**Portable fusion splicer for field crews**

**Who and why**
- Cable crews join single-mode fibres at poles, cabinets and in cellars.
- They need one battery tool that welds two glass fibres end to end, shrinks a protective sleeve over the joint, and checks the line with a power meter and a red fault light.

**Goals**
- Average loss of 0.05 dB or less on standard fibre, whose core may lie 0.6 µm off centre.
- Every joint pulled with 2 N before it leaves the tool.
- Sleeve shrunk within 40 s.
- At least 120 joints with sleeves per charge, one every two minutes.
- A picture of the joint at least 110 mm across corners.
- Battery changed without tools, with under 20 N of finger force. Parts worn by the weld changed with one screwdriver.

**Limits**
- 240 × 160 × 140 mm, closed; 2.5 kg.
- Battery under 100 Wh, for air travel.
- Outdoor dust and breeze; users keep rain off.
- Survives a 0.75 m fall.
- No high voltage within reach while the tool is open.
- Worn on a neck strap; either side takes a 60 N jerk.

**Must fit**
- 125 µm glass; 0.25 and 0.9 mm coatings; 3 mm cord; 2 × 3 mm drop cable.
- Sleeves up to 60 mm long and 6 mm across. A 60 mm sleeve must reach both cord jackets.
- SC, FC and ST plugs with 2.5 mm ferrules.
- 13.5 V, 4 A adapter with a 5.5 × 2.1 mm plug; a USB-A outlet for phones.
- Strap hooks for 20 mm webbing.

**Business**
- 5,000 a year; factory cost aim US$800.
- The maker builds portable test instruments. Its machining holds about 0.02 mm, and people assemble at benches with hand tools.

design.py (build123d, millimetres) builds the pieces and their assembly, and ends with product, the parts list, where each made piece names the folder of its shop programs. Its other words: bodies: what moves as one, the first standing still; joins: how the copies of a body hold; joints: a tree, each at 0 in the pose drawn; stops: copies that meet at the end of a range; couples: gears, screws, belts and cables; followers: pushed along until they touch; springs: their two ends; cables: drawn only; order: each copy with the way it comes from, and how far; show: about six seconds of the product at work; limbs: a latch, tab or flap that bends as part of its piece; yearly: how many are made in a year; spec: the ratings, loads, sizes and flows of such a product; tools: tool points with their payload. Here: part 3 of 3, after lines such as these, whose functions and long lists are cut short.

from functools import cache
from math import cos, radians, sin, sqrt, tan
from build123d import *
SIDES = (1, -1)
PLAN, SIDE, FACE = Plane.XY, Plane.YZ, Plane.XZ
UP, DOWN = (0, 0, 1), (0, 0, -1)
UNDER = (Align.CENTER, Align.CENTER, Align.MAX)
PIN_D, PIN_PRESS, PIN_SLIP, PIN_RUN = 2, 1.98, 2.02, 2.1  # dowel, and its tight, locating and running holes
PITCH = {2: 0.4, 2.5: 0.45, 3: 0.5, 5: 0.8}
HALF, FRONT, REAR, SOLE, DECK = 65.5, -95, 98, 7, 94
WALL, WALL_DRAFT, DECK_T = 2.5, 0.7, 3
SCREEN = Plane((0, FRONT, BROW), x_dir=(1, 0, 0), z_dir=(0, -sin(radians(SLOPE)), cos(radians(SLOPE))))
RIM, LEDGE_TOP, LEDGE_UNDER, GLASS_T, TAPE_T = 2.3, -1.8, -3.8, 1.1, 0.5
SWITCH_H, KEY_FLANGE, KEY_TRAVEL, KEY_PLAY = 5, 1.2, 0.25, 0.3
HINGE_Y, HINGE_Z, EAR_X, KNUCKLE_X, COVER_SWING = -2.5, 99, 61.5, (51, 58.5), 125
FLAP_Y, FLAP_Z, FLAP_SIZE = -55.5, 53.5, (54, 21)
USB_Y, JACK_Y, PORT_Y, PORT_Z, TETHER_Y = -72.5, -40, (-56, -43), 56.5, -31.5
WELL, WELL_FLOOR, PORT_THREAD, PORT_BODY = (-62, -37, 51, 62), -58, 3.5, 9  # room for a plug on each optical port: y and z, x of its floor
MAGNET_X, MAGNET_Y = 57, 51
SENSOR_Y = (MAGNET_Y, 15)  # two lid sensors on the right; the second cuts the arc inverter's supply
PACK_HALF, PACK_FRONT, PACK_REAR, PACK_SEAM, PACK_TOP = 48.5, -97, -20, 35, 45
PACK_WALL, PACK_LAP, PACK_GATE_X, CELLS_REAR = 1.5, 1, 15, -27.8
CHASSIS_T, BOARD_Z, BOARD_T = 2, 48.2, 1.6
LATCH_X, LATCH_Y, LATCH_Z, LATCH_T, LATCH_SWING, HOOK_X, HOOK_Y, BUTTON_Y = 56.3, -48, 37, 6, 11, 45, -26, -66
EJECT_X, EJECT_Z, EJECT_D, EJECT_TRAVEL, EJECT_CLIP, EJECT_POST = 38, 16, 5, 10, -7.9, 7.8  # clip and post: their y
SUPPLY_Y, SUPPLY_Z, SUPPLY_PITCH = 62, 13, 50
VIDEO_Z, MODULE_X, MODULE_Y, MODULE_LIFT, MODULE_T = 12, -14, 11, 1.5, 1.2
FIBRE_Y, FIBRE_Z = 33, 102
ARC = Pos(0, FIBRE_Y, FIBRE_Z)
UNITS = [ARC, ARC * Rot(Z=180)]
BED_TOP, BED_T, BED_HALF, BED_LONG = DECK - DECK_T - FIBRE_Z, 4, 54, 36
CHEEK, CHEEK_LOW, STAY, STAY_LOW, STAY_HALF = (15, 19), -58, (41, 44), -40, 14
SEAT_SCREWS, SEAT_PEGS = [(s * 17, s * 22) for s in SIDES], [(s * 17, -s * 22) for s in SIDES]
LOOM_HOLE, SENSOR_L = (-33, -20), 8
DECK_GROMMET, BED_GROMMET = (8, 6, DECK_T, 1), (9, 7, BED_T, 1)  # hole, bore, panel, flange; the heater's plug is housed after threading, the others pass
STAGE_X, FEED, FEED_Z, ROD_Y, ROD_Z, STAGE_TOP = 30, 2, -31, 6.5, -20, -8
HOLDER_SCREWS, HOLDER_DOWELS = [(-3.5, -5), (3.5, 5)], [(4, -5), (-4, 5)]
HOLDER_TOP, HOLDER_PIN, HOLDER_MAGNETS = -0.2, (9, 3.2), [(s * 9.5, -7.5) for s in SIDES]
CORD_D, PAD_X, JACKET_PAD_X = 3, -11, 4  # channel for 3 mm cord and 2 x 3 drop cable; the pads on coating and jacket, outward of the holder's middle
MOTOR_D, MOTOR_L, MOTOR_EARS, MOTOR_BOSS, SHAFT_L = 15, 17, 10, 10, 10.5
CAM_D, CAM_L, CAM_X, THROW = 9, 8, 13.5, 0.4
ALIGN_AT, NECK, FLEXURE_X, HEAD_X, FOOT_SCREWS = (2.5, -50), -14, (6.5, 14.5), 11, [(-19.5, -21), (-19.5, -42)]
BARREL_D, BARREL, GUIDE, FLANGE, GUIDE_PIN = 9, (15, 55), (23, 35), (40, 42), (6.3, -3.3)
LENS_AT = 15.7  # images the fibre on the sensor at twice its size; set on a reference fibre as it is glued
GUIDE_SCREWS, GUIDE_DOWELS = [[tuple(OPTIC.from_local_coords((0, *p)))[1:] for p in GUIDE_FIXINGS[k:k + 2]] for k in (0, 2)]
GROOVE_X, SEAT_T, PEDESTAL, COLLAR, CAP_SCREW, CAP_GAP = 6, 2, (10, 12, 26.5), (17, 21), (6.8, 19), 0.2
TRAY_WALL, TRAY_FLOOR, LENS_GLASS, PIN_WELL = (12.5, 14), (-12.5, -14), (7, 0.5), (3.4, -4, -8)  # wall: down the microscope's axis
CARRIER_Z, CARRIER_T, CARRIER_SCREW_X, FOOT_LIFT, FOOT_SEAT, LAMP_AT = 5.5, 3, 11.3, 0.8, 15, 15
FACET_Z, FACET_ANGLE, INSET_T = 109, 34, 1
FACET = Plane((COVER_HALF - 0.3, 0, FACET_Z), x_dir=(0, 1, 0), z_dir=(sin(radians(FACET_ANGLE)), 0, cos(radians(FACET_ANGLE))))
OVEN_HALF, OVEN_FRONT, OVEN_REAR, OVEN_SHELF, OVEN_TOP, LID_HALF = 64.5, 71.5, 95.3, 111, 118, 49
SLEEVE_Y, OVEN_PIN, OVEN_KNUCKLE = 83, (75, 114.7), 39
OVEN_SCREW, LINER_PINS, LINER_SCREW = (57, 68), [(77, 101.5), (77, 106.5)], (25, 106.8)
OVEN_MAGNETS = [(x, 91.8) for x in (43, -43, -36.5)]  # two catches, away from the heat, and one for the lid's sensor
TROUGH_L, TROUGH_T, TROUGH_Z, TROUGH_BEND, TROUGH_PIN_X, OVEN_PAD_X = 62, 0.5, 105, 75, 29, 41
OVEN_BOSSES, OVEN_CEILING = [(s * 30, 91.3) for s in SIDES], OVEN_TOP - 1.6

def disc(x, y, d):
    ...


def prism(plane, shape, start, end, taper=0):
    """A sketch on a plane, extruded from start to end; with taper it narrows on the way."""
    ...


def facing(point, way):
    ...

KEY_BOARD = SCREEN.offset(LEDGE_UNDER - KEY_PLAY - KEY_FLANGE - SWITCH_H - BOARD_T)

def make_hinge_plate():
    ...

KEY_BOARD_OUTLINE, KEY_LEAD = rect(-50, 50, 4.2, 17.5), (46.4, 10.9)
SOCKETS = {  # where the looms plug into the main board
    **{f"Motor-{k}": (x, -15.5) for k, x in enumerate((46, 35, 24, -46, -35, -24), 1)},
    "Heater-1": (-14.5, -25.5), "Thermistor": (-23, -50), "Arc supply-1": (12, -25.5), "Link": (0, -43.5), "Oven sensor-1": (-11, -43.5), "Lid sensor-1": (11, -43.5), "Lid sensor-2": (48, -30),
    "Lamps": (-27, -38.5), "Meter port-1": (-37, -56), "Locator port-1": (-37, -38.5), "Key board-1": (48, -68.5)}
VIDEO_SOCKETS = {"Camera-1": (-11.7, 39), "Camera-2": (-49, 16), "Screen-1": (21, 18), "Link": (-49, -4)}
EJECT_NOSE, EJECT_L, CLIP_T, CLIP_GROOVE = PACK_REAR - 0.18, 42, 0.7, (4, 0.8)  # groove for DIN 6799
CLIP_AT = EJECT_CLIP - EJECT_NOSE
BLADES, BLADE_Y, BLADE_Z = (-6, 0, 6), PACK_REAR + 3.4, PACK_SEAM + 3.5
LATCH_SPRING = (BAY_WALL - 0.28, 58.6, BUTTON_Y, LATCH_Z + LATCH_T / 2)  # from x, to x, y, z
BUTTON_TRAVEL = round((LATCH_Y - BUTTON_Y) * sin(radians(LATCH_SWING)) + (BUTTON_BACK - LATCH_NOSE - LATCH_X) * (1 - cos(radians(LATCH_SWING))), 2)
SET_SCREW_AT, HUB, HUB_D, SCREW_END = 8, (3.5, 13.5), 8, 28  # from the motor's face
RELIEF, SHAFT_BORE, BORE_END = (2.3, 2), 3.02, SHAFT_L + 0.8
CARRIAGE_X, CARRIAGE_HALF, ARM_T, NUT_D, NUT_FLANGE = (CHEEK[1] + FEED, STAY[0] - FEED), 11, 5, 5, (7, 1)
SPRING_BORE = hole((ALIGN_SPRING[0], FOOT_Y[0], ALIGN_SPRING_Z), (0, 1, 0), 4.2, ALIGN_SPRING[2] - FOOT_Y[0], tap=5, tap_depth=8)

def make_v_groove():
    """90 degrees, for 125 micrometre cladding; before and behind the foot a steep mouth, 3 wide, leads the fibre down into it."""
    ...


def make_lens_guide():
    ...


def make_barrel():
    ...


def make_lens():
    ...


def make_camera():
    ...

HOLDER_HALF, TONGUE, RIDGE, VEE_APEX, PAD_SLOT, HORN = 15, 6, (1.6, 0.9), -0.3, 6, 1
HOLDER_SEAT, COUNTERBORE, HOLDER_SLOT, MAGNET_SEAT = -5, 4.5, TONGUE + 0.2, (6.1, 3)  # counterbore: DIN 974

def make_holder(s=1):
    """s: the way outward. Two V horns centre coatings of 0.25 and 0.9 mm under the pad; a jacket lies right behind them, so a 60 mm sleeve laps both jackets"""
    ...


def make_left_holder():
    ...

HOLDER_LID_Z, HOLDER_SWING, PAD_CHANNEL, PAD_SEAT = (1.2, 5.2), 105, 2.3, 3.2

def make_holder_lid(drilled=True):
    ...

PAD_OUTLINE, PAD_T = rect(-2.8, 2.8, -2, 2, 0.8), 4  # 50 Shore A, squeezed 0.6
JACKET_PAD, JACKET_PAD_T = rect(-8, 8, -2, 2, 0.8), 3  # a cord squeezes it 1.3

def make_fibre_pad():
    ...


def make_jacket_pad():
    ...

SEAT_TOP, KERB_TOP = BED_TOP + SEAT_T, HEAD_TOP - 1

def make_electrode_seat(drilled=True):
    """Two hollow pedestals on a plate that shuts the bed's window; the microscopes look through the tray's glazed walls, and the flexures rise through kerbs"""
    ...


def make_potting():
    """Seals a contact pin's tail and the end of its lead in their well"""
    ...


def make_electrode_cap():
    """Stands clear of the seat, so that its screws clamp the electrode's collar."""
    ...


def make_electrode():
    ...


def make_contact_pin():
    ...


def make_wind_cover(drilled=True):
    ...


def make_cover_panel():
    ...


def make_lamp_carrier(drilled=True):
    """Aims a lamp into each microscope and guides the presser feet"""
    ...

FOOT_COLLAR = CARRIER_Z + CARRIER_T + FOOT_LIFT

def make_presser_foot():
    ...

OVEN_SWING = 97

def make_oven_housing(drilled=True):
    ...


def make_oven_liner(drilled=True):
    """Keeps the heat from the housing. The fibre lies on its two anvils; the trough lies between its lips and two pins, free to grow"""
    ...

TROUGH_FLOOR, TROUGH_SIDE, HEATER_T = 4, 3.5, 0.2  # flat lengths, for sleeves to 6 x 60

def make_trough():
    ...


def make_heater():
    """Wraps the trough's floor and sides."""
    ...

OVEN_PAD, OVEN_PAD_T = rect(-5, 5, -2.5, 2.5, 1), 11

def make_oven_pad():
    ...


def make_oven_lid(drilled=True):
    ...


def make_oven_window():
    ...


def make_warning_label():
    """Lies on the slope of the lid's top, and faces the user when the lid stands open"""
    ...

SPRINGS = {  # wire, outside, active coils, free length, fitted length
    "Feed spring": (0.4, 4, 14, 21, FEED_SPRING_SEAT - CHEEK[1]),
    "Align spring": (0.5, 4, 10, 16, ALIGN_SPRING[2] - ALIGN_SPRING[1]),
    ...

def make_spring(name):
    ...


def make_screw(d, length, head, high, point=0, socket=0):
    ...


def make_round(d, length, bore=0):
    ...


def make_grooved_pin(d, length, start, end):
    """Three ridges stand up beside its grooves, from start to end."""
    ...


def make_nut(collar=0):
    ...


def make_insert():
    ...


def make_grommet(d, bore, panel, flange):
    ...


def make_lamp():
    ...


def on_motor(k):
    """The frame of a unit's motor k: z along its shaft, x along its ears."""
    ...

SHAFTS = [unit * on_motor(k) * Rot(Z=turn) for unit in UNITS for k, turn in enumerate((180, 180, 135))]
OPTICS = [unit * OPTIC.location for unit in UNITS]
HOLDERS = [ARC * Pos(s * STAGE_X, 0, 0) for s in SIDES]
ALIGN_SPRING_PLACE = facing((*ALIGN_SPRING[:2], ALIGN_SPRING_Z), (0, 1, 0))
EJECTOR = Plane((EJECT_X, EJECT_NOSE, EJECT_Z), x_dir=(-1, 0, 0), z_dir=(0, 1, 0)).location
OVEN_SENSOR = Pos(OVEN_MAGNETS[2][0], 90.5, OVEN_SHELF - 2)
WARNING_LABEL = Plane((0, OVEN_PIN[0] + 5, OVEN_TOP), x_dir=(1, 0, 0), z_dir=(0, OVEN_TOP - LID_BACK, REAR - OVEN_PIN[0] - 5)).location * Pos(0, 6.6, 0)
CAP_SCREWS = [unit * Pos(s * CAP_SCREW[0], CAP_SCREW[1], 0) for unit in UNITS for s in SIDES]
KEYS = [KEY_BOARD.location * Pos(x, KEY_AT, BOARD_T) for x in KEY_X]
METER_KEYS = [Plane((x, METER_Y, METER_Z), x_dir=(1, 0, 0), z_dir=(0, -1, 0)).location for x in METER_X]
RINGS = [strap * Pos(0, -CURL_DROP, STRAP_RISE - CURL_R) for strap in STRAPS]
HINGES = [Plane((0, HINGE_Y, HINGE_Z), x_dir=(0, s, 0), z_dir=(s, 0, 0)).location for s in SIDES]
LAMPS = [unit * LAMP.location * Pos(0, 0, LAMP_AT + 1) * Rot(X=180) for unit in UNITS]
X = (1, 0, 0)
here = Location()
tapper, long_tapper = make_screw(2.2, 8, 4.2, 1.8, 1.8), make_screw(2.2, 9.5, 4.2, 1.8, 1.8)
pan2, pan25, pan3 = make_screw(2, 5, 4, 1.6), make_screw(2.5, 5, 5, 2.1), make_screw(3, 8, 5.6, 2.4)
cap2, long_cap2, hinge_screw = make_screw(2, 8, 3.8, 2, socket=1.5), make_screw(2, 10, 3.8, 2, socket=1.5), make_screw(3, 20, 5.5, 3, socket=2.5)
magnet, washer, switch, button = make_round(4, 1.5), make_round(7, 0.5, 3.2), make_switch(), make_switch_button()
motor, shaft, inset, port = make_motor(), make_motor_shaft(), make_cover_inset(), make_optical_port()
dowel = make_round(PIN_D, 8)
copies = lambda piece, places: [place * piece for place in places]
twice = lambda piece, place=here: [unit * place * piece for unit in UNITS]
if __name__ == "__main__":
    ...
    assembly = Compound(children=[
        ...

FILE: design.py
        *twice(prism(PLAN, disc(0, 0, 5), 0, -5), facing(SPRING_BORE["at"], (0, -1, 0))),  # Spring screw
        *twice(make_v_groove()),  # V-groove
        *copies(make_lens_guide(), OPTICS),  # Lens guide
        *copies(long_cap2, [unit * facing((CHEEK[1], y, z), X) for unit in UNITS for y, z in GUIDE_SCREWS]),  # Guide screw
        *copies(dowel, [unit * facing((CHEEK[1], y, z), (-1, 0, 0)) for unit in UNITS for y, z in GUIDE_DOWELS]),  # Guide dowel

        *copies(make_round(PIN_D, 12), [optic * Pos(*GUIDE_PIN, GUIDE[1] - 4) for optic in OPTICS]),  # Guide pin
        *copies(make_barrel(), OPTICS),  # Barrel
        *copies(make_lens(), [optic * Pos(0, 0, LENS_AT) for optic in OPTICS]),  # Lens
        *copies(make_camera(), [optic * Pos(0, 0, BARREL[1]) for optic in OPTICS]),  # Camera
        *copies(make_spring("Focus spring"), [optic * Pos(0, 0, GUIDE[1]) for optic in OPTICS]),  # Focus spring
        HOLDERS[0] * make_holder(),  # Holder-1
        HOLDERS[1] * make_left_holder(),  # Left holder-1
        *copies(dowel, [unit * Pos(STAGE_X + x, y, STAGE_TOP - 4) for unit in UNITS for x, y in HOLDER_DOWELS]),  # Holder dowel
        *copies(cap2, [place * Pos(x, y, HOLDER_SEAT) for place in HOLDERS for x, y in HOLDER_SCREWS]),  # Holder screw
        *copies(make_holder_lid(), HOLDERS),  # Holder lid
        *copies(make_round(PIN_D, 24), [place * facing((s * (HOLDER_HALF - 0.5), *HOLDER_PIN), (-s, 0, 0)) for s, place in zip(SIDES, HOLDERS)]),  # Holder pin
        *copies(make_round(6, 3), [place * Pos(*at, z) for place in HOLDERS for z in (HOLDER_TOP - MAGNET_SEAT[1], HOLDER_TOP) for at in HOLDER_MAGNETS]),  # Holder magnet
        *copies(make_fibre_pad(), [place * Pos(s * PAD_X, 0, PAD_SEAT - PAD_T) for s, place in zip(SIDES, HOLDERS)]),  # Fibre pad
        *copies(make_jacket_pad(), [place * Pos(s * JACKET_PAD_X, 0, PAD_SEAT - JACKET_PAD_T) for s, place in zip(SIDES, HOLDERS)]),  # Jacket pad
        ARC * make_electrode_seat(),  # Electrode seat-1
        *copies(pan2, [ARC * Pos(x, y, SEAT_TOP) for x, y in SEAT_SCREWS]),  # Seat screw
        *copies(make_round(*LENS_GLASS), [optic * Pos(0, 0, TRAY_WALL[0] - LENS_GLASS[1]) for optic in OPTICS]),  # Lens glass
        *twice(make_contact_pin(), Pos(0, CAP_SCREW[1], 0)),  # Contact pin
        *twice(make_potting(), Pos(0, CAP_SCREW[1], 0)),  # Potting
        *twice(make_electrode()),  # Electrode
        *twice(make_electrode_cap()),  # Electrode cap
        *copies(make_insert(), CAP_SCREWS),  # Cap insert
        *copies(make_screw(2, 6, 4, 1.6), [place * Pos(0, 0, 2) for place in CAP_SCREWS]),  # Cap screw
        here * make_wind_cover(),  # Wind cover-1
        here * make_cover_panel(),  # Cover panel-1
        FACET.offset(-0.6).location * inset,  # Cover inset-1
        Plane((-FACET.origin.X, 0, FACET_Z), x_dir=(0, 1, 0), z_dir=(FACET.z_dir.X, 0, -FACET.z_dir.Z)).offset(-0.4).location * inset,  # Cover inset-2
        *copies(magnet, [Pos(s * MAGNET_X, MAGNET_Y, DECK) for s in SIDES] + [Pos(-MAGNET_X, MAGNET_Y, DECK - 1.5), Pos(MAGNET_X, SENSOR_Y[1], DECK)]),  # Cover magnet
        *copies(make_round(5, SENSOR_L), [Pos(MAGNET_X, y, DECK - 0.2 - SENSOR_L) for y in SENSOR_Y]),  # Lid sensor
        Pos(0, SLEEVE_Y, DECK) * make_grommet(*DECK_GROMMET),  # Deck grommet-1
        ARC * Pos(*LOOM_HOLE, BED_TOP) * make_grommet(*BED_GROMMET),  # Bed grommet-1

        ARC * make_lamp_carrier(),  # Lamp carrier-1
        *copies(long_tapper, [ARC * Pos(s * CARRIER_SCREW_X, 0, CARRIER_Z) * Rot(X=180) for s in SIDES]),  # Carrier screw
        *copies(make_lamp(), LAMPS),  # Lamp
        *twice(make_presser_foot(), Pos(GROOVE_X, 0, 0)),  # Presser foot
        *twice(make_spring("Foot spring"), Pos(GROOVE_X, 0, FOOT_COLLAR + 1)),  # Foot spring

        *copies(hinge_screw, [place * Pos(0, 0, HALF + 0.8) for place in HINGES]),  # Hinge screw
        *copies(make_hinge_plate(), [place * Pos(0, 0, HALF) for place in HINGES]),  # Hinge plate
        *copies(make_nut(), [place * Pos(0, 0, EAR_X - 2.4) for place in HINGES]),  # Hinge nut
        *copies(make_round(7, 0.75, 3.2), [place * Pos(0, 0, KNUCKLE_X[1] - 0.15) for place in HINGES]),  # Wave washer
        *copies(washer, [place * Pos(0, 0, KNUCKLE_X[0] - 0.5) for place in HINGES]),  # Hinge washer
        *copies(make_nut(1.6), [place * Pos(0, 0, KNUCKLE_X[0] - 0.5) * Rot(X=180) for place in HINGES]),  # Lock nut
        here * make_oven_housing(),  # Oven housing-1
        *copies(make_screw(2.5, 6, 5, 2.1), [Pos(s * OVEN_SCREW[0], OVEN_SCREW[1], DECK + 2.5) for s in SIDES]),  # Oven screw
        *copies(long_tapper, [facing((x, y, DECK - DECK_T), DOWN) for x, y in OVEN_BOSSES]),  # Oven rear screw
        here * make_oven_liner(),  # Oven liner-1
        *copies(make_grooved_pin(2.5, 6, 0.3, 3), [facing((s * OVEN_HALF, y, z), (-s, 0, 0)) for s in SIDES for y, z in LINER_PINS]),  # Liner pin
        *copies(make_screw(2.2, 6.5, 4.2, 1.8, 1.8), [facing((s * LINER_SCREW[0], OVEN_FRONT + 0.2, LINER_SCREW[1]), (0, -1, 0)) for s in SIDES]),  # Liner screw
        Pos(0, SLEEVE_Y, TROUGH_Z) * make_trough(),  # Trough-1
        *copies(make_round(PIN_D, 12), [facing((s * TROUGH_PIN_X, SLEEVE_Y - 6.4, TROUGH_Z - PIN_D / 2), (0, 1, 0)) for s in SIDES]),  # Trough pin
        Pos(0, SLEEVE_Y, TROUGH_Z) * make_heater(),  # Heater-1
        here * make_oven_lid(),  # Oven lid-1
        *copies(make_grooved_pin(PIN_D, 30, 0.3, 14.5), [facing((s * (OVEN_HALF - 0.5), *OVEN_PIN), (-s, 0, 0)) for s in SIDES]),  # Oven pin
        *copies(make_oven_pad(), [Pos(s * OVEN_PAD_X, SLEEVE_Y, OVEN_CEILING - OVEN_PAD_T) for s in SIDES]),  # Oven pad
        Pos(0, 0, OVEN_TOP - 0.5) * make_oven_window(),  # Oven window-1
        WARNING_LABEL * make_warning_label(),  # Warning label-1
        *copies(magnet, [Pos(*at, OVEN_SHELF - 1) for at in OVEN_MAGNETS[:2]] + [Pos(*at, OVEN_SHELF + 0.5) for at in OVEN_MAGNETS]),  # Oven magnet
        OVEN_SENSOR * Box(4, 3, 1.5, align=UNDER),  # Oven sensor-1
    ])


def made(name, material, finish, **more):
    return {name: {"folder": name.lower().replace(" ", "_"), "material": material, "finish": finish, **more}}


def unit_part(bought, material, finish, grams, **more):
    return {"bought": bought, "material": material, "finish": finish, "grams": grams, **more}


def n(name, *numbers):
    return [f"{name}-{k}" for k in numbers]


def put(copies, way, travel=20, **more):
    return {"put": copies, "from": list(way), "travel": travel, **more}


def first(copy):
    return {"put": [copy]}


def point(place, *local):
    return [round(v, 3) for v in (place * Pos(*local)).position]


def axis(place, local=UP):
    return [round(v, 5) for v in (place * Pos(*local)).position - place.position]


def joint(name, kind, on, place, travel, way=UP, **more):
    return {"name": name, "type": kind, "on": on, "moves": name, "at": point(place, 0, 0, 0), "axis": axis(place, way), **({"range": travel} if travel else {}), **more}


def stop(name, at, *between):
    return {"joint": name, "at": at, "between": list(between)}


def coil(copy, a, b, place):
    return {"copy": copy, "from": [a, point(place, 0, 0, 0)], "to": [b, point(place, 0, 0, SPRINGS[copy[:-2]][-1])]}


BOARD, BLACK, ORANGE, RUBBER, STEEL = "green plastic", "#1d1d1e plastic", "#e8622a paint", "#222223 rubber", "stainless steel"
FEED_MOTOR = "geared stepper 15 mm, 5 V 0.15 A, 18 degree step, 1:30, 10 N mm, 3 mm D shaft"  # 0.4 micrometre a half step, 1 mm/s
CAM_MOTOR = "geared stepper 15 mm, 5 V 0.15 A, 18 degree step, 1:380, 100 N mm, 3 mm D shaft"  # 0.09 micrometre a half step at the groove
TACT, SIDE_TACT = "tactile switch 6 x 6 x 5, surface mount, 1.6 N", "side-push tactile switch 6 x 6, 1.6 N"
FINE_M6 = [{"male": True, "d": 6, "pitch": 0.75, "from": [0, 0, 0], "to": [0, 0, PORT_THREAD]}]
OUT, BACK, FORWARD = (-1, 0, 0), (0, 1, 0), (0, -1, 0)

pieces = {
    **made("Body", "aluminium A380", ORANGE), **made("Base", "TPU", RUBBER), **made("Guard", "TPU", RUBBER), **made("Port flap", "TPU", RUBBER),
    **made("Strap bracket", "stainless steel 304", STEEL), **made("Strap ring", "stainless spring steel 301", STEEL), **made("Hinge plate", "stainless steel 304", STEEL),
    **made("Window tape", "foam", "black foam"), **made("Key", "PC-ABS", BLACK), **made("Meter key", "PC-ABS", BLACK),
    **made("Key board", "FR4", BOARD), **made("Main board", "FR4", BOARD), **made("Video board", "FR4", BOARD), **made("Chassis", "PC-ABS V0", BLACK),
    **made("Latch", "PA6-GF30", BLACK), **made("Latch button", "PC-ABS", BLACK), **made("Battery case", "PC-ABS V0", BLACK), **made("Battery lid", "PC-ABS V0", BLACK),
    **{k: v for name in ("Bed", "Carriage", "Lens guide", "Holder", "Left holder") for k, v in made(name, "aluminium 6061-T6", "black anodised aluminium").items()},
    **made("Feed screw", "stainless steel 303", STEEL, threads=[{"male": True, "d": 3, "pitch": PITCH[3], "from": [0, 0, HUB[1] + RELIEF[1]], "to": [0, 0, SCREW_END]}]),
    **made("Feed nut", "brass C360", "brass", threads=[{"male": False, "d": 3, "pitch": PITCH[3], "from": [0, 0, -NUT_FLANGE[1]], "to": [0, 0, ARM_T]}]),
    **made("Cam", "stainless steel 303", STEEL), **made("Ejector", "stainless steel 303", STEEL), **made("Presser foot", "PPSU", BLACK),
    **made("Flexure", "aluminium 7075-T6", "aluminium"), **made("Barrel", "brass C360", "blackened brass"), **made("Holder lid", "PC-ABS", "#f07a1e plastic"),
    **made("Fibre pad", "rubber EPDM", RUBBER), **made("Jacket pad", "foam", "black foam"), **made("Oven pad", "foam", "black foam"),
    **{k: v for name in ("Electrode seat", "Electrode cap", "Lamp carrier", "Oven liner") for k, v in made(name, "PPS-GF40", BLACK).items()},
    **made("Wind cover", "PC-ABS V0", BLACK), **made("Cover panel", "PC-ABS", "#f07a32 paint"), **made("Cover inset", "aluminium 5052-H32", "#f07a32 paint"),
    **made("Oven housing", "PC V0", BLACK), **made("Oven lid", "PC V0", BLACK), **made("Oven window", "PC", "#d8d8d2 plastic"), **made("Trough", "aluminium 5052-H32", "aluminium"),
    **{k: v for name in SPRINGS for k, v in made(name, "stainless steel 304", STEEL).items()},
    # machine screws and set screws go in with thread locker, but for the electrode caps'; the chassis screws are the countersunk kind for plastics
    **{name: {"bought": size} for size, names in {
        "ISO7045 M2x5": ["Key board screw", "Motor screw", "Seat screw"], "ISO7045 M2x6": ["Cap screw"], "INSERT M2x4": ["Cap insert"], "ISO7045 M2.5x4": ["Strap screw"], "ISO7045 M3x8": ["Bed screw"],
        "ISO4762 M2x8": ["Holder screw"], "ISO4762 M2x10": ["Guide screw"], "ISO4762 M2.5x10": ["Flexure screw"], "ISO4026 M2x3": ["Set screw"], "ISO4026 M5x5": ["Spring screw"], "WOOD 2.5x10": ["Chassis screw"],
        "TAPPING 2.2x8": ["Main board screw", "Supply screw"], "TAPPING 2.2x9.5": ["Module screw", "Carrier screw", "Oven rear screw"], "TAPPING 2.2x6.5": ["Liner screw"],
        "ISO4032 M3": ["Hinge nut"], "ISO10511 M3": ["Lock nut"], "ISO7089 M3": ["Hinge washer"], "DIN6799 4": ["Ejector clip"],
        "ISO2338 3x28": ["Guide rod"], "ISO2338 2x8": ["Guide dowel", "Holder dowel", "Flexure stop"], "ISO2338 2x12": ["Guide pin", "Trough pin"], "ISO2338 2x24": ["Holder pin"],
        "MAGNET 6x3": ["Holder magnet"], "MAGNET 4x1.5": ["Cover magnet", "Oven magnet"], "LED 3": ["Lamp"]}.items() for name in names},
    "Hinge screw": {"bought": "ISO4762 M3x20", "finish": STEEL}, "Oven screw": {"bought": "ISO7045 M2.5x6", "finish": "blackened steel"},
    "Armour screw": {"bought": "ISO7045 M2.5x5", "finish": "blackened steel"}, "Post screw": {"bought": "ISO7045 M2.5x5", "finish": STEEL},
    "Liner pin": unit_part("grooved pin 2.5 x 6, half-length grooves, ISO 8745", STEEL, STEEL, 0.23),
    "Oven pin": unit_part("grooved pin 2 x 30, half-length grooves, ISO 8745", STEEL, STEEL, 0.75),
    "Feed motor": unit_part(FEED_MOTOR, "steel", "zinc steel", 14), "Feed motor shaft": unit_part(FEED_MOTOR, "steel", "steel", 0.7),
    "Cam motor": unit_part(CAM_MOTOR, "steel", "zinc steel", 14), "Cam motor shaft": unit_part(CAM_MOTOR, "steel", "steel", 0.7),
    "Key switch": unit_part(TACT, "pa6", BLACK, 0.25), "Key switch button": unit_part(TACT, "pom", "grey plastic", 0.03),
    "Meter switch": unit_part(SIDE_TACT, "pa6", BLACK, 0.25), "Meter switch button": unit_part(SIDE_TACT, "pom", "grey plastic", 0.03),
    "Screen": unit_part("5 inch TFT display, 800 x 480, two-lane MIPI DSI, with backlight driver, 3.3 V 1.2 W", "glass", "#4a4b4d plastic", 55),
    "Window": unit_part("toughened cover glass 126 x 88 x 1.1", "glass", "clear", 29),
    "Processor": unit_part("Compute Module 4, quad-core, 1 GB, eMMC, Bluetooth, with heat sink, 5 V 3 W", "FR4", BLACK, 24),
    "Module socket": unit_part("board-to-board socket DF40C-100DS, 100 way, 1.5 high", "pbt", BLACK, 0.2),
    "Module spacer": unit_part("nylon spacer 4.5 x 2.4 x 1.5", "pa6", "white plastic", 0.02),
    "Meter port": unit_part("InGaAs photodiode in a universal 2.5 mm ferrule receptacle", "brass", "nickel", 3, threads=FINE_M6),
    "Locator port": unit_part("650 nm laser diode 10 mW in a universal 2.5 mm ferrule receptacle", "brass", "nickel", 3, threads=FINE_M6),
    "Cells": unit_part("lithium-ion pack 3S3P 18650, 11.1 V 7.8 Ah, with protection, balancer and thermistor", "steel", "blue plastic", 425),
    "Pack socket": unit_part("battery blade socket, 3 way, 8 A", "pbt", BLACK, 2), "Pack plug": unit_part("battery blade header, 3 way, 8 A", "pbt", BLACK, 3),
    "Arc supply": unit_part("potted arc inverter, 12 V 15 W, 4 kV 20 mA out, with level input", "epoxy", BLACK, 40),
    "V-groove": unit_part("zirconia V-groove block, 90 degrees", "ceramic", "#2b55d0 plastic", 0.8),
    "Electrode": unit_part("tungsten splicer electrode 2 x 20 with brass collar", "tungsten", "steel", 1.2),
    "Contact pin": unit_part("spring contact pin 2 x 5.5, 1 N at 4.5", "brass", "gold", 0.1),
    "Lens": unit_part("achromatic doublet 6 mm, f 12 mm, coated 400-700 nm", "glass", "clear glass", 0.24),
    "Lens glass": unit_part("glass window 7 x 0.5, coated 400-700 nm", "glass", "clear glass", 0.05),
    "Potting": unit_part("epoxy potting compound, 20 kV/mm", "epoxy", BLACK, 0.03),
    "Camera": unit_part("CMOS image sensor module 12 x 12, 5 megapixels of 1.4 micrometres, two-lane MIPI CSI-2, 3.3 V 0.3 W", "FR4", BOARD, 1),
    "Oven sensor": unit_part("Hall switch 4 x 3 x 1.5 on three leads, on at 15 mT, off at 9 mT, 3.3 V, to 150 C", "epoxy", BLACK, 0.1),
    "Lid sensor": unit_part("potted Hall switch 5 x 8, 3.3 V", "epoxy", BLACK, 0.3),
    "Warning label": unit_part("printed hot-surface warning label 24 x 10 x 0.2, self-adhesive", "PC", "#f2c200 plastic", 0.06),
    "Deck grommet": unit_part("rubber grommet for an 8 mm hole, 8 x 6, 3 mm panel", "rubber", RUBBER, 0.2),
    "Bed grommet": unit_part("rubber grommet for a 9 mm hole, 9 x 7, 4 mm panel", "rubber", RUBBER, 0.3),
    "Wave washer": unit_part("wave spring washer 7 x 3.2 x 0.12, 15 N at 0.6 high", "spring steel", STEEL, 0.03, flexible=True),
    "Heater": unit_part("polyimide film heater 12 V 36 W with thermistor and thermal fuse, on 260 C silicone adhesive", "polyimide", "#b8702a plastic", 0.3),
}

bodies = {
    "frame": ["Body-1"],
    "cover": [*n("Wind cover", 1), *n("Cover panel", 1), *n("Cover inset", 1, 2), *n("Cover magnet", 1, 2, 4), "Lamp carrier-1", *n("Carrier screw", 1, 2), *n("Lamp", 1, 2)],
    "oven lid": ["Oven lid-1", "Oven window-1", "Warning label-1", *n("Oven magnet", 3, 4, 5), *n("Oven pad", 1, 2)],
    "battery": ["Battery case-1", "Battery lid-1", "Cells-1", "Pack socket-1"],
    "latch": ["Latch-1"], "button": ["Latch button-1"], "ejector": ["Ejector-1", "Ejector clip-1"],
}
joints = [
    joint("cover", "hinge", "frame", Pos(0, HINGE_Y, HINGE_Z), [0, COVER_SWING], X, holds_by=["Wave washer-1", "Wind cover-1"]),  # shut, a pair of magnets holds it as well
    joint("oven lid", "hinge", "frame", Pos(0, *OVEN_PIN), [0, OVEN_SWING], X, holds_by="hand"),  # shut, its magnets hold it; open, it leans past centre
    joint("latch", "hinge", "frame", Pos(LATCH_X, LATCH_Y, LATCH_Z), [0, LATCH_SWING], DOWN),
    joint("battery", "slide", "frame", Pos(0, PACK_FRONT, PACK_SEAM), [0, 90], FORWARD, comes_out=True, after={"button": BUTTON_TRAVEL}, holds_by=["Latch-1", "Battery lid-1"]),
    joint("button", "slide", "frame", Pos(HALF, *LATCH_SPRING[2:]), [0, BUTTON_TRAVEL], OUT),
    joint("ejector", "slide", "frame", EJECTOR, [0, EJECT_TRAVEL], DOWN),
]
stops = [stop("cover", 0, "Wind cover-1", "Body-1"), stop("cover", COVER_SWING, "Wind cover-1", "Body-1"),
         stop("oven lid", 0, "Oven lid-1", "Oven housing-1"), stop("oven lid", OVEN_SWING, "Oven lid-1", "Oven housing-1"),
         stop("latch", 0, "Latch-1", "Chassis-1"), stop("latch", LATCH_SWING, "Latch-1", "Chassis-1"), stop("battery", 0, "Battery case-1", "Chassis-1"),
         stop("button", 0, "Latch button-1", "Body-1"), stop("ejector", EJECT_TRAVEL, "Ejector clip-1", "Chassis-1")]
springs = [coil("Latch spring-1", "frame", "latch", facing((LATCH_SPRING[0], *LATCH_SPRING[2:]), X)),
           coil("Ejector spring-1", "ejector", "frame", EJECTOR * Pos(0, 0, CLIP_AT + CLIP_T))]
joins = [
    ["Window tape-1", "Body-1", "glue"], ["Window-1", "Window tape-1", "glue"], ["Screen-1", "Window tape-1", "glue"], ["Port flap-1", "Body-1", "snap"],
    ["Pack plug-1", "Main board-1", "solder"], ["Ejector clip-1", "Ejector-1", "snap"], ["Battery lid-1", "Battery case-1", "glue"], ["Pack socket-1", "Battery lid-1", "glue"],
    ["Cells-1", "Battery case-1", "glue"], ["Cover panel-1", "Wind cover-1", "glue"], ["Cover magnet-3", "Body-1", "glue"], ["Lid sensor-1", "Body-1", "glue"],
    ["Cover magnet-4", "Wind cover-1", "glue"], ["Lid sensor-2", "Body-1", "glue"],
    ["Heater-1", "Trough-1", "glue"],  # with 260 C silicone adhesive
    *[[copy, "Oven lid-1", "glue"] for copy in ["Oven window-1", "Warning label-1", *n("Oven magnet", 3, 4, 5)]], *[[copy, "Oven housing-1", "glue"] for copy in ["Oven sensor-1", *n("Oven magnet", 1, 2)]],
    *[[pin, "Oven housing-1", "press"] for pin in n("Liner pin", 1, 2, 3, 4)],
    *[[insert, "Electrode seat-1", "press"] for insert in n("Cap insert", 1, 2, 3, 4)],  # heat-set
]
couples = []
followers = [{"joint": "latch", "between": ["Latch-1", "Latch button-1"], "toward": -1}, {"joint": "ejector", "between": ["Ejector-1", "Battery case-1"], "toward": 1}]
limbs = [{"name": "flap", "of": "Port flap-1", "box": [[-HALF - 3, -85, 40], [-HALF + 4, TETHER_Y - 2.5, 66]], "at": [-HALF - 2, TETHER_Y - 2.5, FLAP_Z], "axis": DOWN, "range": [0, 150]}]  # its plug in the USB opening holds it shut

for name, board, places in (("Key", "Key board-1", KEYS), ("Meter", "Main board-1", METER_KEYS)):
    for k, place in enumerate(places, 1):
        body = f"{name.lower()} {k}"
        bodies[body] = [f"{name} switch button-{k}", f"Key-{k}" if name == "Key" else f"Meter key-{k}"]
        joints.append(joint(body, "slide", "frame", place, [0, KEY_TRAVEL], DOWN))
        joins.append([f"{name} switch-{k}", board, "solder"])

module, holders = [first("Bed-1"), put(["Bed grommet-1"], UP)], []

for k, (side, unit, optic, holder) in enumerate(zip(("right", "left"), UNITS, OPTICS, HOLDERS), 1):
    feed, align, focus, pair, out, down = 3 * k - 2, 3 * k - 1, 3 * k, (2 * k - 1, 2 * k), axis(unit, X), axis(optic)
    jaw, fixed, lifting = ("Holder-1", "Left holder-1")[k - 1], n("Holder magnet", 4 * k - 3, 4 * k - 2), n("Holder magnet", 4 * k - 1, 4 * k)
    bodies |= {
        f"{side} feed": [f"Feed motor shaft-{k}", f"Set screw-{feed}", f"Feed screw-{k}"],
        f"{side} align": [f"Cam motor shaft-{pair[0]}", f"Set screw-{align}", f"Cam-{pair[0]}"],
        f"{side} focus": [f"Cam motor shaft-{pair[1]}", f"Set screw-{focus}", f"Cam-{pair[1]}"],
        f"{side} carriage": [f"Carriage-{k}", f"Feed nut-{k}", jaw, f"Holder pin-{k}", *fixed, *n("Holder screw", *pair), *n("Holder dowel", *pair)],
        f"{side} clamp": [f"Holder lid-{k}", *lifting, f"Fibre pad-{k}", f"Jacket pad-{k}"],
        f"{side} microscope": [f"Barrel-{k}", f"Lens-{k}", f"Camera-{k}"],
        f"{side} foot": [f"Presser foot-{k}"],
        f"{side} ring": [f"Strap ring-{k}"]}
    turns = 360 * FEED / PITCH[3]
    joints += [
        joint(f"{side} feed", "hinge", "frame", SHAFTS[feed - 1], [-turns, turns]),
        joint(f"{side} align", "hinge", "frame", SHAFTS[align - 1], None),
        joint(f"{side} focus", "hinge", "frame", SHAFTS[focus - 1], None),
        joint(f"{side} carriage", "slide", "frame", unit * Pos(STAGE_X, 0, ROD_Z), [-FEED, FEED], X),
        joint(f"{side} clamp", "hinge", f"{side} carriage", holder * Pos(0, *HOLDER_PIN), [0, HOLDER_SWING], OUT, after={"cover": COVER_SWING}),  # shut, its magnets clamp the fibre
        joint(f"{side} microscope", "slide", "frame", optic * Pos(0, 0, GUIDE[0]), [-THROW, THROW]),
        joint(f"{side} foot", "slide", "cover", unit * Pos(GROOVE_X, 0, CARRIER_Z), [-FOOT_LIFT, FOOT_LIFT]),
        joint(f"{side} ring", "hinge", "frame", RINGS[k - 1], [0, 155], OUT, slack=True)]
    limbs.append({"name": f"{side} flexure", "of": f"Flexure-{k}", "box": [[2, NECK, -55], [CHEEK[0], 4, 0]], "at": point(unit, sum(FLEXURE_X) / 2, NECK, NECK), "axis": out, "range": [-0.7, 0.7], "with": [f"V-groove-{k}"]})
    stops += [stop(f"{side} carriage", s * FEED, f"Carriage-{k}", "Bed-1") for s in SIDES]
    stops += [stop(f"{side} clamp", at, f"Holder lid-{k}", jaw) for at in (0, HOLDER_SWING)] + [stop(f"{side} foot", -FOOT_LIFT, f"Presser foot-{k}", "Lamp carrier-1")]
    couples.append({"follows": f"{side} carriage", "drive": f"{side} feed", "ratio": PITCH[3] / 360, "between": [f"Feed nut-{k}", f"Feed screw-{k}"]})
    followers += [{"joint": f"{side} flexure", "between": [f"{side} flexure", f"Cam-{pair[0]}"], "toward": 1},
                  {"joint": f"{side} microscope", "between": [f"Barrel-{k}", f"Cam-{pair[1]}"], "toward": 1},
                  {"joint": f"{side} foot", "between": [f"Presser foot-{k}", f"V-groove-{k}"], "toward": -1}]
    springs += [coil(f"Feed spring-{k}", "frame", f"{side} carriage", unit * facing((CHEEK[1], 0, ROD_Z), X)),
                coil(f"Align spring-{k}", "frame", f"{side} flexure", unit * ALIGN_SPRING_PLACE),
                coil(f"Focus spring-{k}", "frame", f"{side} microscope", optic * Pos(0, 0, GUIDE[1])),
                coil(f"Foot spring-{k}", f"{side} foot", "cover", unit * Pos(GROOVE_X, 0, FOOT_COLLAR + 1))]
    joins += [[f"{a}-{k}", f"{b}-{k}", how] for a, b, how in (
        ("Feed nut", "Carriage", "press"), ("V-groove", "Flexure", "glue"), ("Guide pin", "Lens guide", "press"), ("Lens", "Barrel", "glue"), ("Camera", "Barrel", "glue"),
        ("Fibre pad", "Holder lid", "glue"), ("Jacket pad", "Holder lid", "glue"))]
    joins += [[f"{a}-{k}", f"{b}-1", how] for a, b, how in (
        ("Contact pin", "Electrode seat", "glue"), ("Cover inset", "Wind cover", "glue"), ("Cover magnet", "Wind cover", "glue"), ("Lamp", "Lamp carrier", "glue"), ("Oven pin", "Oven housing", "press"),
        ("Oven pad", "Oven lid", "glue"), ("Lens glass", "Electrode seat", "glue"), ("Potting", "Electrode seat", "glue"), ("Trough pin", "Oven liner", "press"), ("Module socket", "Video board", "solder"))]
    joins += [[f"Holder pin-{k}", jaw, "press"], *[[copy, jaw, "glue"] for copy in fixed], *[[copy, f"Holder lid-{k}", "glue"] for copy in lifting],
              *[[pin, f"Carriage-{k}", "press"] for pin in n("Holder dowel", *pair)],
              *[[pin, "Bed-1", "press"] for pin in [*n("Guide rod", *pair), *n("Guide dowel", *pair), f"Flexure stop-{k}"]]]
    module += [
        {"group": f"{side} stage", "steps": [first(f"Carriage-{k}"), put([f"Feed nut-{k}"], out), put(n("Holder dowel", *pair), UP), put([f"Feed spring-{k}"], axis(unit, OUT))]},
        put([f"@{side} stage"], DOWN, 60), put(n("Guide rod", *pair), out, 35),
        {"group": f"{side} aligner", "steps": [first(f"Flexure-{k}"), put([f"Align spring-{k}"], axis(unit, FORWARD)), put([f"Spring screw-{k}"], axis(unit, FORWARD))]},
        put([f"@{side} aligner"], DOWN, 70), put([*n("Flexure screw", *pair), f"Flexure stop-{k}"], out, 45),
        {"group": f"{side} optics", "steps": [first(f"Barrel-{k}"), put([f"Lens-{k}"], axis(optic, DOWN)), put([f"Camera-{k}"], down)]},
        {"group": f"{side} guide", "steps": [first(f"Lens guide-{k}"), put([f"Guide pin-{k}"], down), put([f"Focus spring-{k}"], down), put([f"@{side} optics"], down, 35)]},
        put([f"@{side} guide"], down, 60), put(n("Guide dowel", *pair), out, 45), put(n("Guide screw", *pair), out, 45)]
    for m, kind, driven, copy in ((feed, "Feed", "Feed screw", k), (align, "Cam", "Cam", pair[0]), (focus, "Cam", "Cam", pair[1])):
        module += [{"group": f"drive {m}", "steps": [{"put": [f"{kind} motor-{copy}", f"{kind} motor shaft-{copy}"]}, put([f"{driven}-{copy}"], axis(SHAFTS[m - 1])),
                                                     put([f"Set screw-{m}"], axis(SHAFTS[m - 1], BACK), 10)]},
                   put([f"@drive {m}"], out, 50), put(n("Motor screw", 2 * m - 1, 2 * m), out, 45)]
    holders += [
        put([jaw], UP), put(n("Holder screw", *pair), UP), put(fixed, UP),
        {"group": f"{side} lid", "steps": [first(f"Holder lid-{k}"), put(lifting, DOWN), put([f"Fibre pad-{k}", f"Jacket pad-{k}"], DOWN)]},
        put([f"@{side} lid"], UP), put([f"Holder pin-{k}"], out, 40)]

on_both = lambda name, *sides: [put(n(name, *numbers), way) for numbers, way in zip(sides or ((1,), (2,)), (X, OUT))]
order = [
    {"group": "seat", "steps": [first("Electrode seat-1"), put(n("Cap insert", 1, 2, 3, 4), UP), put(n("Contact pin", 1, 2), DOWN), {"put": n("Potting", 1, 2), "in_place": "poured"},
                                *[put([f"Lens glass-{k}"], UP) for k in (1, 2)], put(n("Electrode", 1, 2), UP),
                                put(n("Electrode cap", 1, 2), UP), put(n("Cap screw", 1, 2, 3, 4), UP)]},
    {"group": "module", "steps": [*module, put(["@seat"], UP), put(n("Seat screw", 1, 2), UP), put(n("V-groove", 1, 2), UP), *holders]},
    {"group": "keyboard", "steps": [first("Key board-1"), *[put([f"Key switch-{k}", f"Key switch button-{k}"], axis(KEYS[0])) for k in range(1, 5)]]},
    {"group": "display", "steps": [first("Window-1"), put(["Window tape-1"], axis(KEYS[0], DOWN)), put(["Screen-1"], axis(KEYS[0], DOWN))]},
    {"group": "electronics", "steps": [first("Main board-1"), put(["Pack plug-1"], DOWN), *[put([f"Meter switch-{k}", f"Meter switch button-{k}"], UP) for k in range(1, 5)]]},
    {"group": "pack", "steps": [first("Battery case-1"), put(["Cells-1"], UP, 40), put(["Pack socket-1"], UP), put(["Battery lid-1"], UP)]},
    {"group": "lower deck", "steps": [first("Chassis-1"), put(["@pack"], FORWARD, 90),
                                      put(["Latch-1"], UP), put(["Latch spring-1"], UP), put(["Ejector spring-1"], UP), put(["Ejector-1"], BACK, 45), put(["Ejector clip-1"], UP),
                                      {"group": "video", "steps": [first("Video board-1"), put(n("Module socket", 1, 2), UP)]}, put(["@video"], UP, 45),
                                      put(n("Module spacer", 1, 2, 3, 4), UP), put(["Processor-1"], UP, 40), put(n("Module screw", 1, 2, 3, 4), UP),
                                      {"put": ["@electronics"], "path": [[0, 7, 0], [0, 0, 30]]}, put(n("Main board screw", 1, 2, 3, 4), UP),
                                      put(["Arc supply-1"], UP), put(n("Supply screw", 1, 2), UP)]},
    {"group": "wind cover", "steps": [first("Wind cover-1"), put(["Cover panel-1"], UP), put(["Cover inset-1"], FACET.z_dir), put(["Cover inset-2"], (-FACET.z_dir.X, 0, FACET.z_dir.Z)),
                                      put(n("Cover magnet", 1, 2, 4), DOWN), put(n("Foot spring", 1, 2), DOWN, 30), put(n("Presser foot", 1, 2), DOWN, 30),
                                      {"group": "lamps", "steps": [first("Lamp carrier-1"), *[put([f"Lamp-{k}"], axis(lamp, DOWN)) for k, lamp in enumerate(LAMPS, 1)]]},
                                      put(["@lamps"], DOWN, 30), put(n("Carrier screw", 1, 2), DOWN, 30)]},
    {"group": "lid", "steps": [first("Oven lid-1"), put(["Oven window-1"], UP), put(["Warning label-1"], UP), put([*n("Oven magnet", 3, 4, 5), *n("Oven pad", 1, 2)], DOWN)]},
    {"group": "hot trough", "steps": [first("Trough-1"), put(["Heater-1"], DOWN)]},
    {"group": "hearth", "steps": [first("Oven liner-1"), put(["@hot trough"], DOWN), put(n("Trough pin", 1, 2), FORWARD)]},
    {"group": "oven", "steps": [first("Oven housing-1"), put(n("Oven magnet", 1, 2), UP), put(["Oven sensor-1"], DOWN), put(["@lid"], UP), *[step | {"travel": 35} for step in on_both("Oven pin")],
                                put(["@hearth"], DOWN), *on_both("Liner pin", (1, 2), (3, 4)), put(n("Liner screw", 1, 2), FORWARD)]},
    first("Body-1"), put(["@display"], axis(KEYS[0])), put(n("Key", 1, 2, 3, 4), axis(KEYS[0], DOWN), 90), put(["@keyboard"], DOWN, 90), put(n("Key board screw", 1, 2), axis(KEYS[0], DOWN), 90),
    put(["Cover magnet-3", "Lid sensor-1", "Lid sensor-2", "Deck grommet-1"], UP), put(["@module"], DOWN, 110), put(n("Bed screw", 1, 2, 3, 4), UP),
    put(["@oven"], UP, 30), put(n("Oven screw", 1, 2), UP, 30), put(n("Oven rear screw", 1, 2), DOWN, 100),
    {"put": ["Meter port-1", "Locator port-1"], "path": [[11, 0, 0], [0, 0, -70]]}, {"put": n("Meter key", 1, 2, 3, 4), "path": [[0, 12, 0], [0, 0, -70]]},
    put(["Guard-1"], UP, 80), *on_both("Armour screw"), put(["Armour screw-3"], FORWARD), *on_both("Post screw"),
    put(["@wind cover"], UP, 30), put(n("Hinge nut", 1, 2), FORWARD), put(n("Wave washer", 1, 2), FORWARD), *on_both("Hinge plate"), *on_both("Hinge screw"),
    {"put": ["Hinge washer-1"], "path": [[-6, 0, 0], [0, -15, 0]]}, {"put": ["Hinge washer-2"], "path": [[6, 0, 0], [0, -15, 0]]},
    {"put": ["Lock nut-1"], "path": [[-6, 0, 0], [0, -15, 0]]}, {"put": ["Lock nut-2"], "path": [[6, 0, 0], [0, -15, 0]]},
    {"put": ["Latch button-1"], "path": [[-8, 0, 0], [0, 0, -50]]},
    put(["@lower deck"], DOWN, 60), *on_both("Chassis screw", (1, 2), (3, 4)),  # all looms, the lamps' too, are plugged in first
    put(["Base-1"], DOWN, 70), *on_both("Armour screw", (4, 5), (6, 7)),
    put(["Port flap-1"], OUT), *on_both("Strap bracket"), *on_both("Strap screw", (1, 2), (3, 4)), {"put": n("Strap ring", 1, 2), "in_place": "opened"},
]


def cable(d, colour, *stations):
    """Through points of the frame, or (body, point); it heads from the point before to the point after."""
    bodies, points = zip(*[s if isinstance(s[0], str) else ("frame", s) for s in stations])
    points = [Vector(*p) for p in points]
    ways = [(b - a).normalized() for a, b in zip(points[:1] + points, points[1:] + points[-1:])]
    return {"d": d, "finish": f"{colour} rubber", "through": [[body, *([round(v, 2) for v in u] for u in (p, way))] for body, p, way in zip(bodies, points, ways)]}


def loom(socket, d, colour, *stations, shift=0, high=7):
    x, y = SOCKETS[socket]
    return cable(d, colour, *stations, (x + shift, y, BOARD_Z + BOARD_T + high + 4), (x + shift, y, BOARD_Z + BOARD_T + 1))


def video_loom(socket, d, *stations):
    x, y = VIDEO_SOCKETS[socket]
    return cable(d, "grey", *stations, (x, y, VIDEO_Z + 12), (x, y, VIDEO_Z + BOARD_T + 1))


HALL_LEADS = [(-1, "red"), (0, "white"), (1, "black")]
cables = [
    loom("Key board-1", 2, "grey", point(KEY_BOARD.location, *KEY_LEAD, BOARD_T + 1), point(KEY_BOARD.location, 54, KEY_LEAD[1] + 2, BOARD_T + 1), (54, -74, 62)),
    video_loom("Screen-1", 2.4, point(SCREEN.location, 22, 70, LEDGE_TOP - 3), (23, -14, 72), (24, -7, 58), (24, -4, 40)),
    video_loom("Camera-1", 2, point(OPTICS[0], 0, 0, BARREL[1] + 1.2), (0, 77, 54), (-4, 70, 39), (-14, 48, 36)),
    video_loom("Camera-2", 2, point(OPTICS[1], 0, 0, BARREL[1] + 1.2), (-3, -8.5, 54), (-12, -6, 40), (-40, 8, 34)),
    video_loom("Link", 2, (*SOCKETS["Link"], BOARD_Z + BOARD_T + 1), (*SOCKETS["Link"], 62), (-10, -30, 66), (-29, -10, 62), (-30, -7, 46), (-44, -5, 34)),
    *[loom("Oven sensor-1", 0.6, colour, point(OVEN_SENSOR, t, 0, -1.5), (-36.5 + t, 90.2, 99), (-33, 86, 96.5 + 0.7 * t), (-8, 85, 96.8 + 0.7 * t), (0.7 * t - 1, 85, 94), (0.7 * t - 1, 85, 86),
           (-52, 81, 64 + t), (-57, 30, 56 + t), (-55, -4, 66 + t), (-30, -32, 72 + t), shift=1.25 * t) for t, colour in HALL_LEADS],
    *[loom("Lid sensor-2", 0.8, colour, (MAGNET_X + t, SENSOR_Y[1], DECK - 0.2 - SENSOR_L), (57 + t, 14, 76), (54 + t, -10, 71), shift=1.25 * t) for t, colour in HALL_LEADS],
    *[loom("Lid sensor-1", 0.8, colour, (MAGNET_X + t, MAGNET_Y, DECK - 0.2 - SENSOR_L), (58 + t, 52, 76), (57 + t, 46, 56), (52 + t, 0, 60), (40 + t, -24, 66), shift=1.25 * t)
      for t, colour in HALL_LEADS],
    loom("Arc supply-1", 0.8, "white", (17, SUPPLY_Y - 13, 22), (17, 10, 30), (18, -7, 46), (18, -10, 62), shift=2.5)]  # sets the arc's current
for s, colour in zip(SIDES, ("red", "black")):
    cables += [
        loom("Heater-1", 1.6, colour, (1, SLEEVE_Y + s, TROUGH_Z - HEATER_T), (1, SLEEVE_Y + s, 86), (-46, 76, 58 + s), (-50, 30, 50 + s), (-48, -4, 58 + s), (-30, -12, 68 + s), shift=2 + 2 * s, high=11),
        loom("Thermistor", 0.6, "white", (-2, SLEEVE_Y + s / 2, TROUGH_Z - HEATER_T), (-2, SLEEVE_Y + s / 2, 86), (-50, 78, 60 + s / 2), (-54, 30, 52 + s / 2), (-52, -4, 62 + s / 2), (-34, -30, 68 + s / 2), shift=0.6 * s),
        loom("Arc supply-1", 1.6, colour, (14 + s, SUPPLY_Y - 13, 22), (14 + s, 10, 30), (15 + s, -7, 46), (15 + s, -10, 62), shift=-1.25 - 1.25 * s),
        *[loom(name, 0.8, colour, (WELL_FLOOR + PORT_THREAD + PORT_BODY, y + s, PORT_Z), (-42, y + s, PORT_Z + 2), shift=-0.6 * s, high=4) for name, y in zip(("Meter port-1", "Locator port-1"), PORT_Y)]]
cables += [cable(d, colour, ("battery", (x, CELLS_REAR, 30)), ("battery", (x, PACK_REAR - 5, 31)), ("battery", (x, PACK_REAR - 4, PACK_SEAM)))
           for x, d, colour in zip(BLADES, (1.6, 0.8, 1.6), ("red", "white", "black"))]
for k, (s, unit, lamp) in enumerate(zip(SIDES, UNITS, LAMPS)):
    feed, align, focus = [point(unit * on_motor(m), 0, 0, -MOTOR_L) for m in range(3)]
    hole_x, hole_y = LOOM_HOLE[0] + 0.6 * s, FIBRE_Y + LOOM_HOLE[1]
    cables += [
        loom(f"Motor-{3 * k + 1}", 2, "blue", (s * 55, FIBRE_Y, feed[2] - MOTOR_D / 2), (s * 55, FIBRE_Y - 4, 58), (s * 52, 0, 64)),
        loom(f"Motor-{3 * k + 2}", 2, "blue", align, (s * 40, align[1] - 4, 52), (s * 38, 10, 54)),
        loom(f"Motor-{3 * k + 3}", 2, "blue", focus, (s * 41, focus[1] - 5, 62), *[(44, 44, 56), (43, 14, 58)] * (s > 0)),
        cable(1.5, "white", point(unit, 0, CAP_SCREW[1], -6), *[point(unit, *p) for p in ((0, 19, -8.4), (-3, 22, -9.6), (-7.6, 23.8, -12), (-9.5, 25, -17), (-12, 33, -34), (-12, 38, -62))], (-8 * s, SUPPLY_Y, SUPPLY_Z + 18))]  # 10 kV lead
    cables += [loom("Lamps", 0.6, colour, ("cover", point(lamp, t, 0, -4)), ("cover", (-18, FIBRE_Y + s * 15 + t, 113)), ("cover", (s - 16, 12 + t, 111)), ("cover", (s - 16, 6.5 + t / 2, 95.5)),
                    (-26, 11 + t / 2, 110 + s / 2), (hole_x - 4, hole_y + t / 2, 104),  # a slack loop along the hinge, beside the electrode's pedestal
                    (hole_x, hole_y + t / 2, 93), (hole_x, hole_y + t / 2, 84), (hole_x + 4, -8 + t, 80), shift=1 if t < 0 else -0.5 - 0.5 * s) for t, colour in zip(SIDES, ("red", "black"))]

product = {
    "name": "Optical fibre fusion splicer", "yearly": 5000,
    "pieces": pieces, "bodies": bodies, "joins": joins, "joints": joints, "stops": stops, "couples": couples, "followers": followers, "limbs": limbs, "springs": springs, "order": order, "cables": cables,
    "spec": {"size": [210, 140, None], "grams": 2000, "volts": 11.1, "watts": 58, "hot": {"Heater-1": 200},
             "mates": [["Meter port-1", "2.5 mm ferrule"], ["Locator port-1", "2.5 mm ferrule"], ["Main board-1", "USB-A"], ["Main board-1", "barrel plug 5.5 x 2.1"]],
             "swap": {"pull": FORWARD, "grip": "Battery case-1", "release": "button", "tools": False},
             "work": [{"drive": "right feed", "by": "motor", "out": "right carriage", "travel": 2 * FEED, "newtons": 2, "rated": 10}],
             "loads": [{"on": "Strap bracket-1", "newtons": 60, "way": UP}]},
    "show": [{"move": {"cover": COVER_SWING}, "seconds": 1}, {"move": {"right clamp": HOLDER_SWING, "left clamp": HOLDER_SWING}, "seconds": 0.6},
             {"move": {"right clamp": 0, "left clamp": 0}, "seconds": 0.6},
             {"move": {"right feed": -turns, "left feed": -turns, "right align": 90, "left align": -90, "right focus": 90, "left focus": 90}, "seconds": 1.2},
             {"move": {"cover": 0}, "seconds": 0.8}, {"move": {"key 2": KEY_TRAVEL}, "light": True, "seconds": 0.5},
             {"move": {"oven lid": OVEN_SWING}, "seconds": 0.7}, {"move": {"oven lid": 0}, "seconds": 0.7}],
}
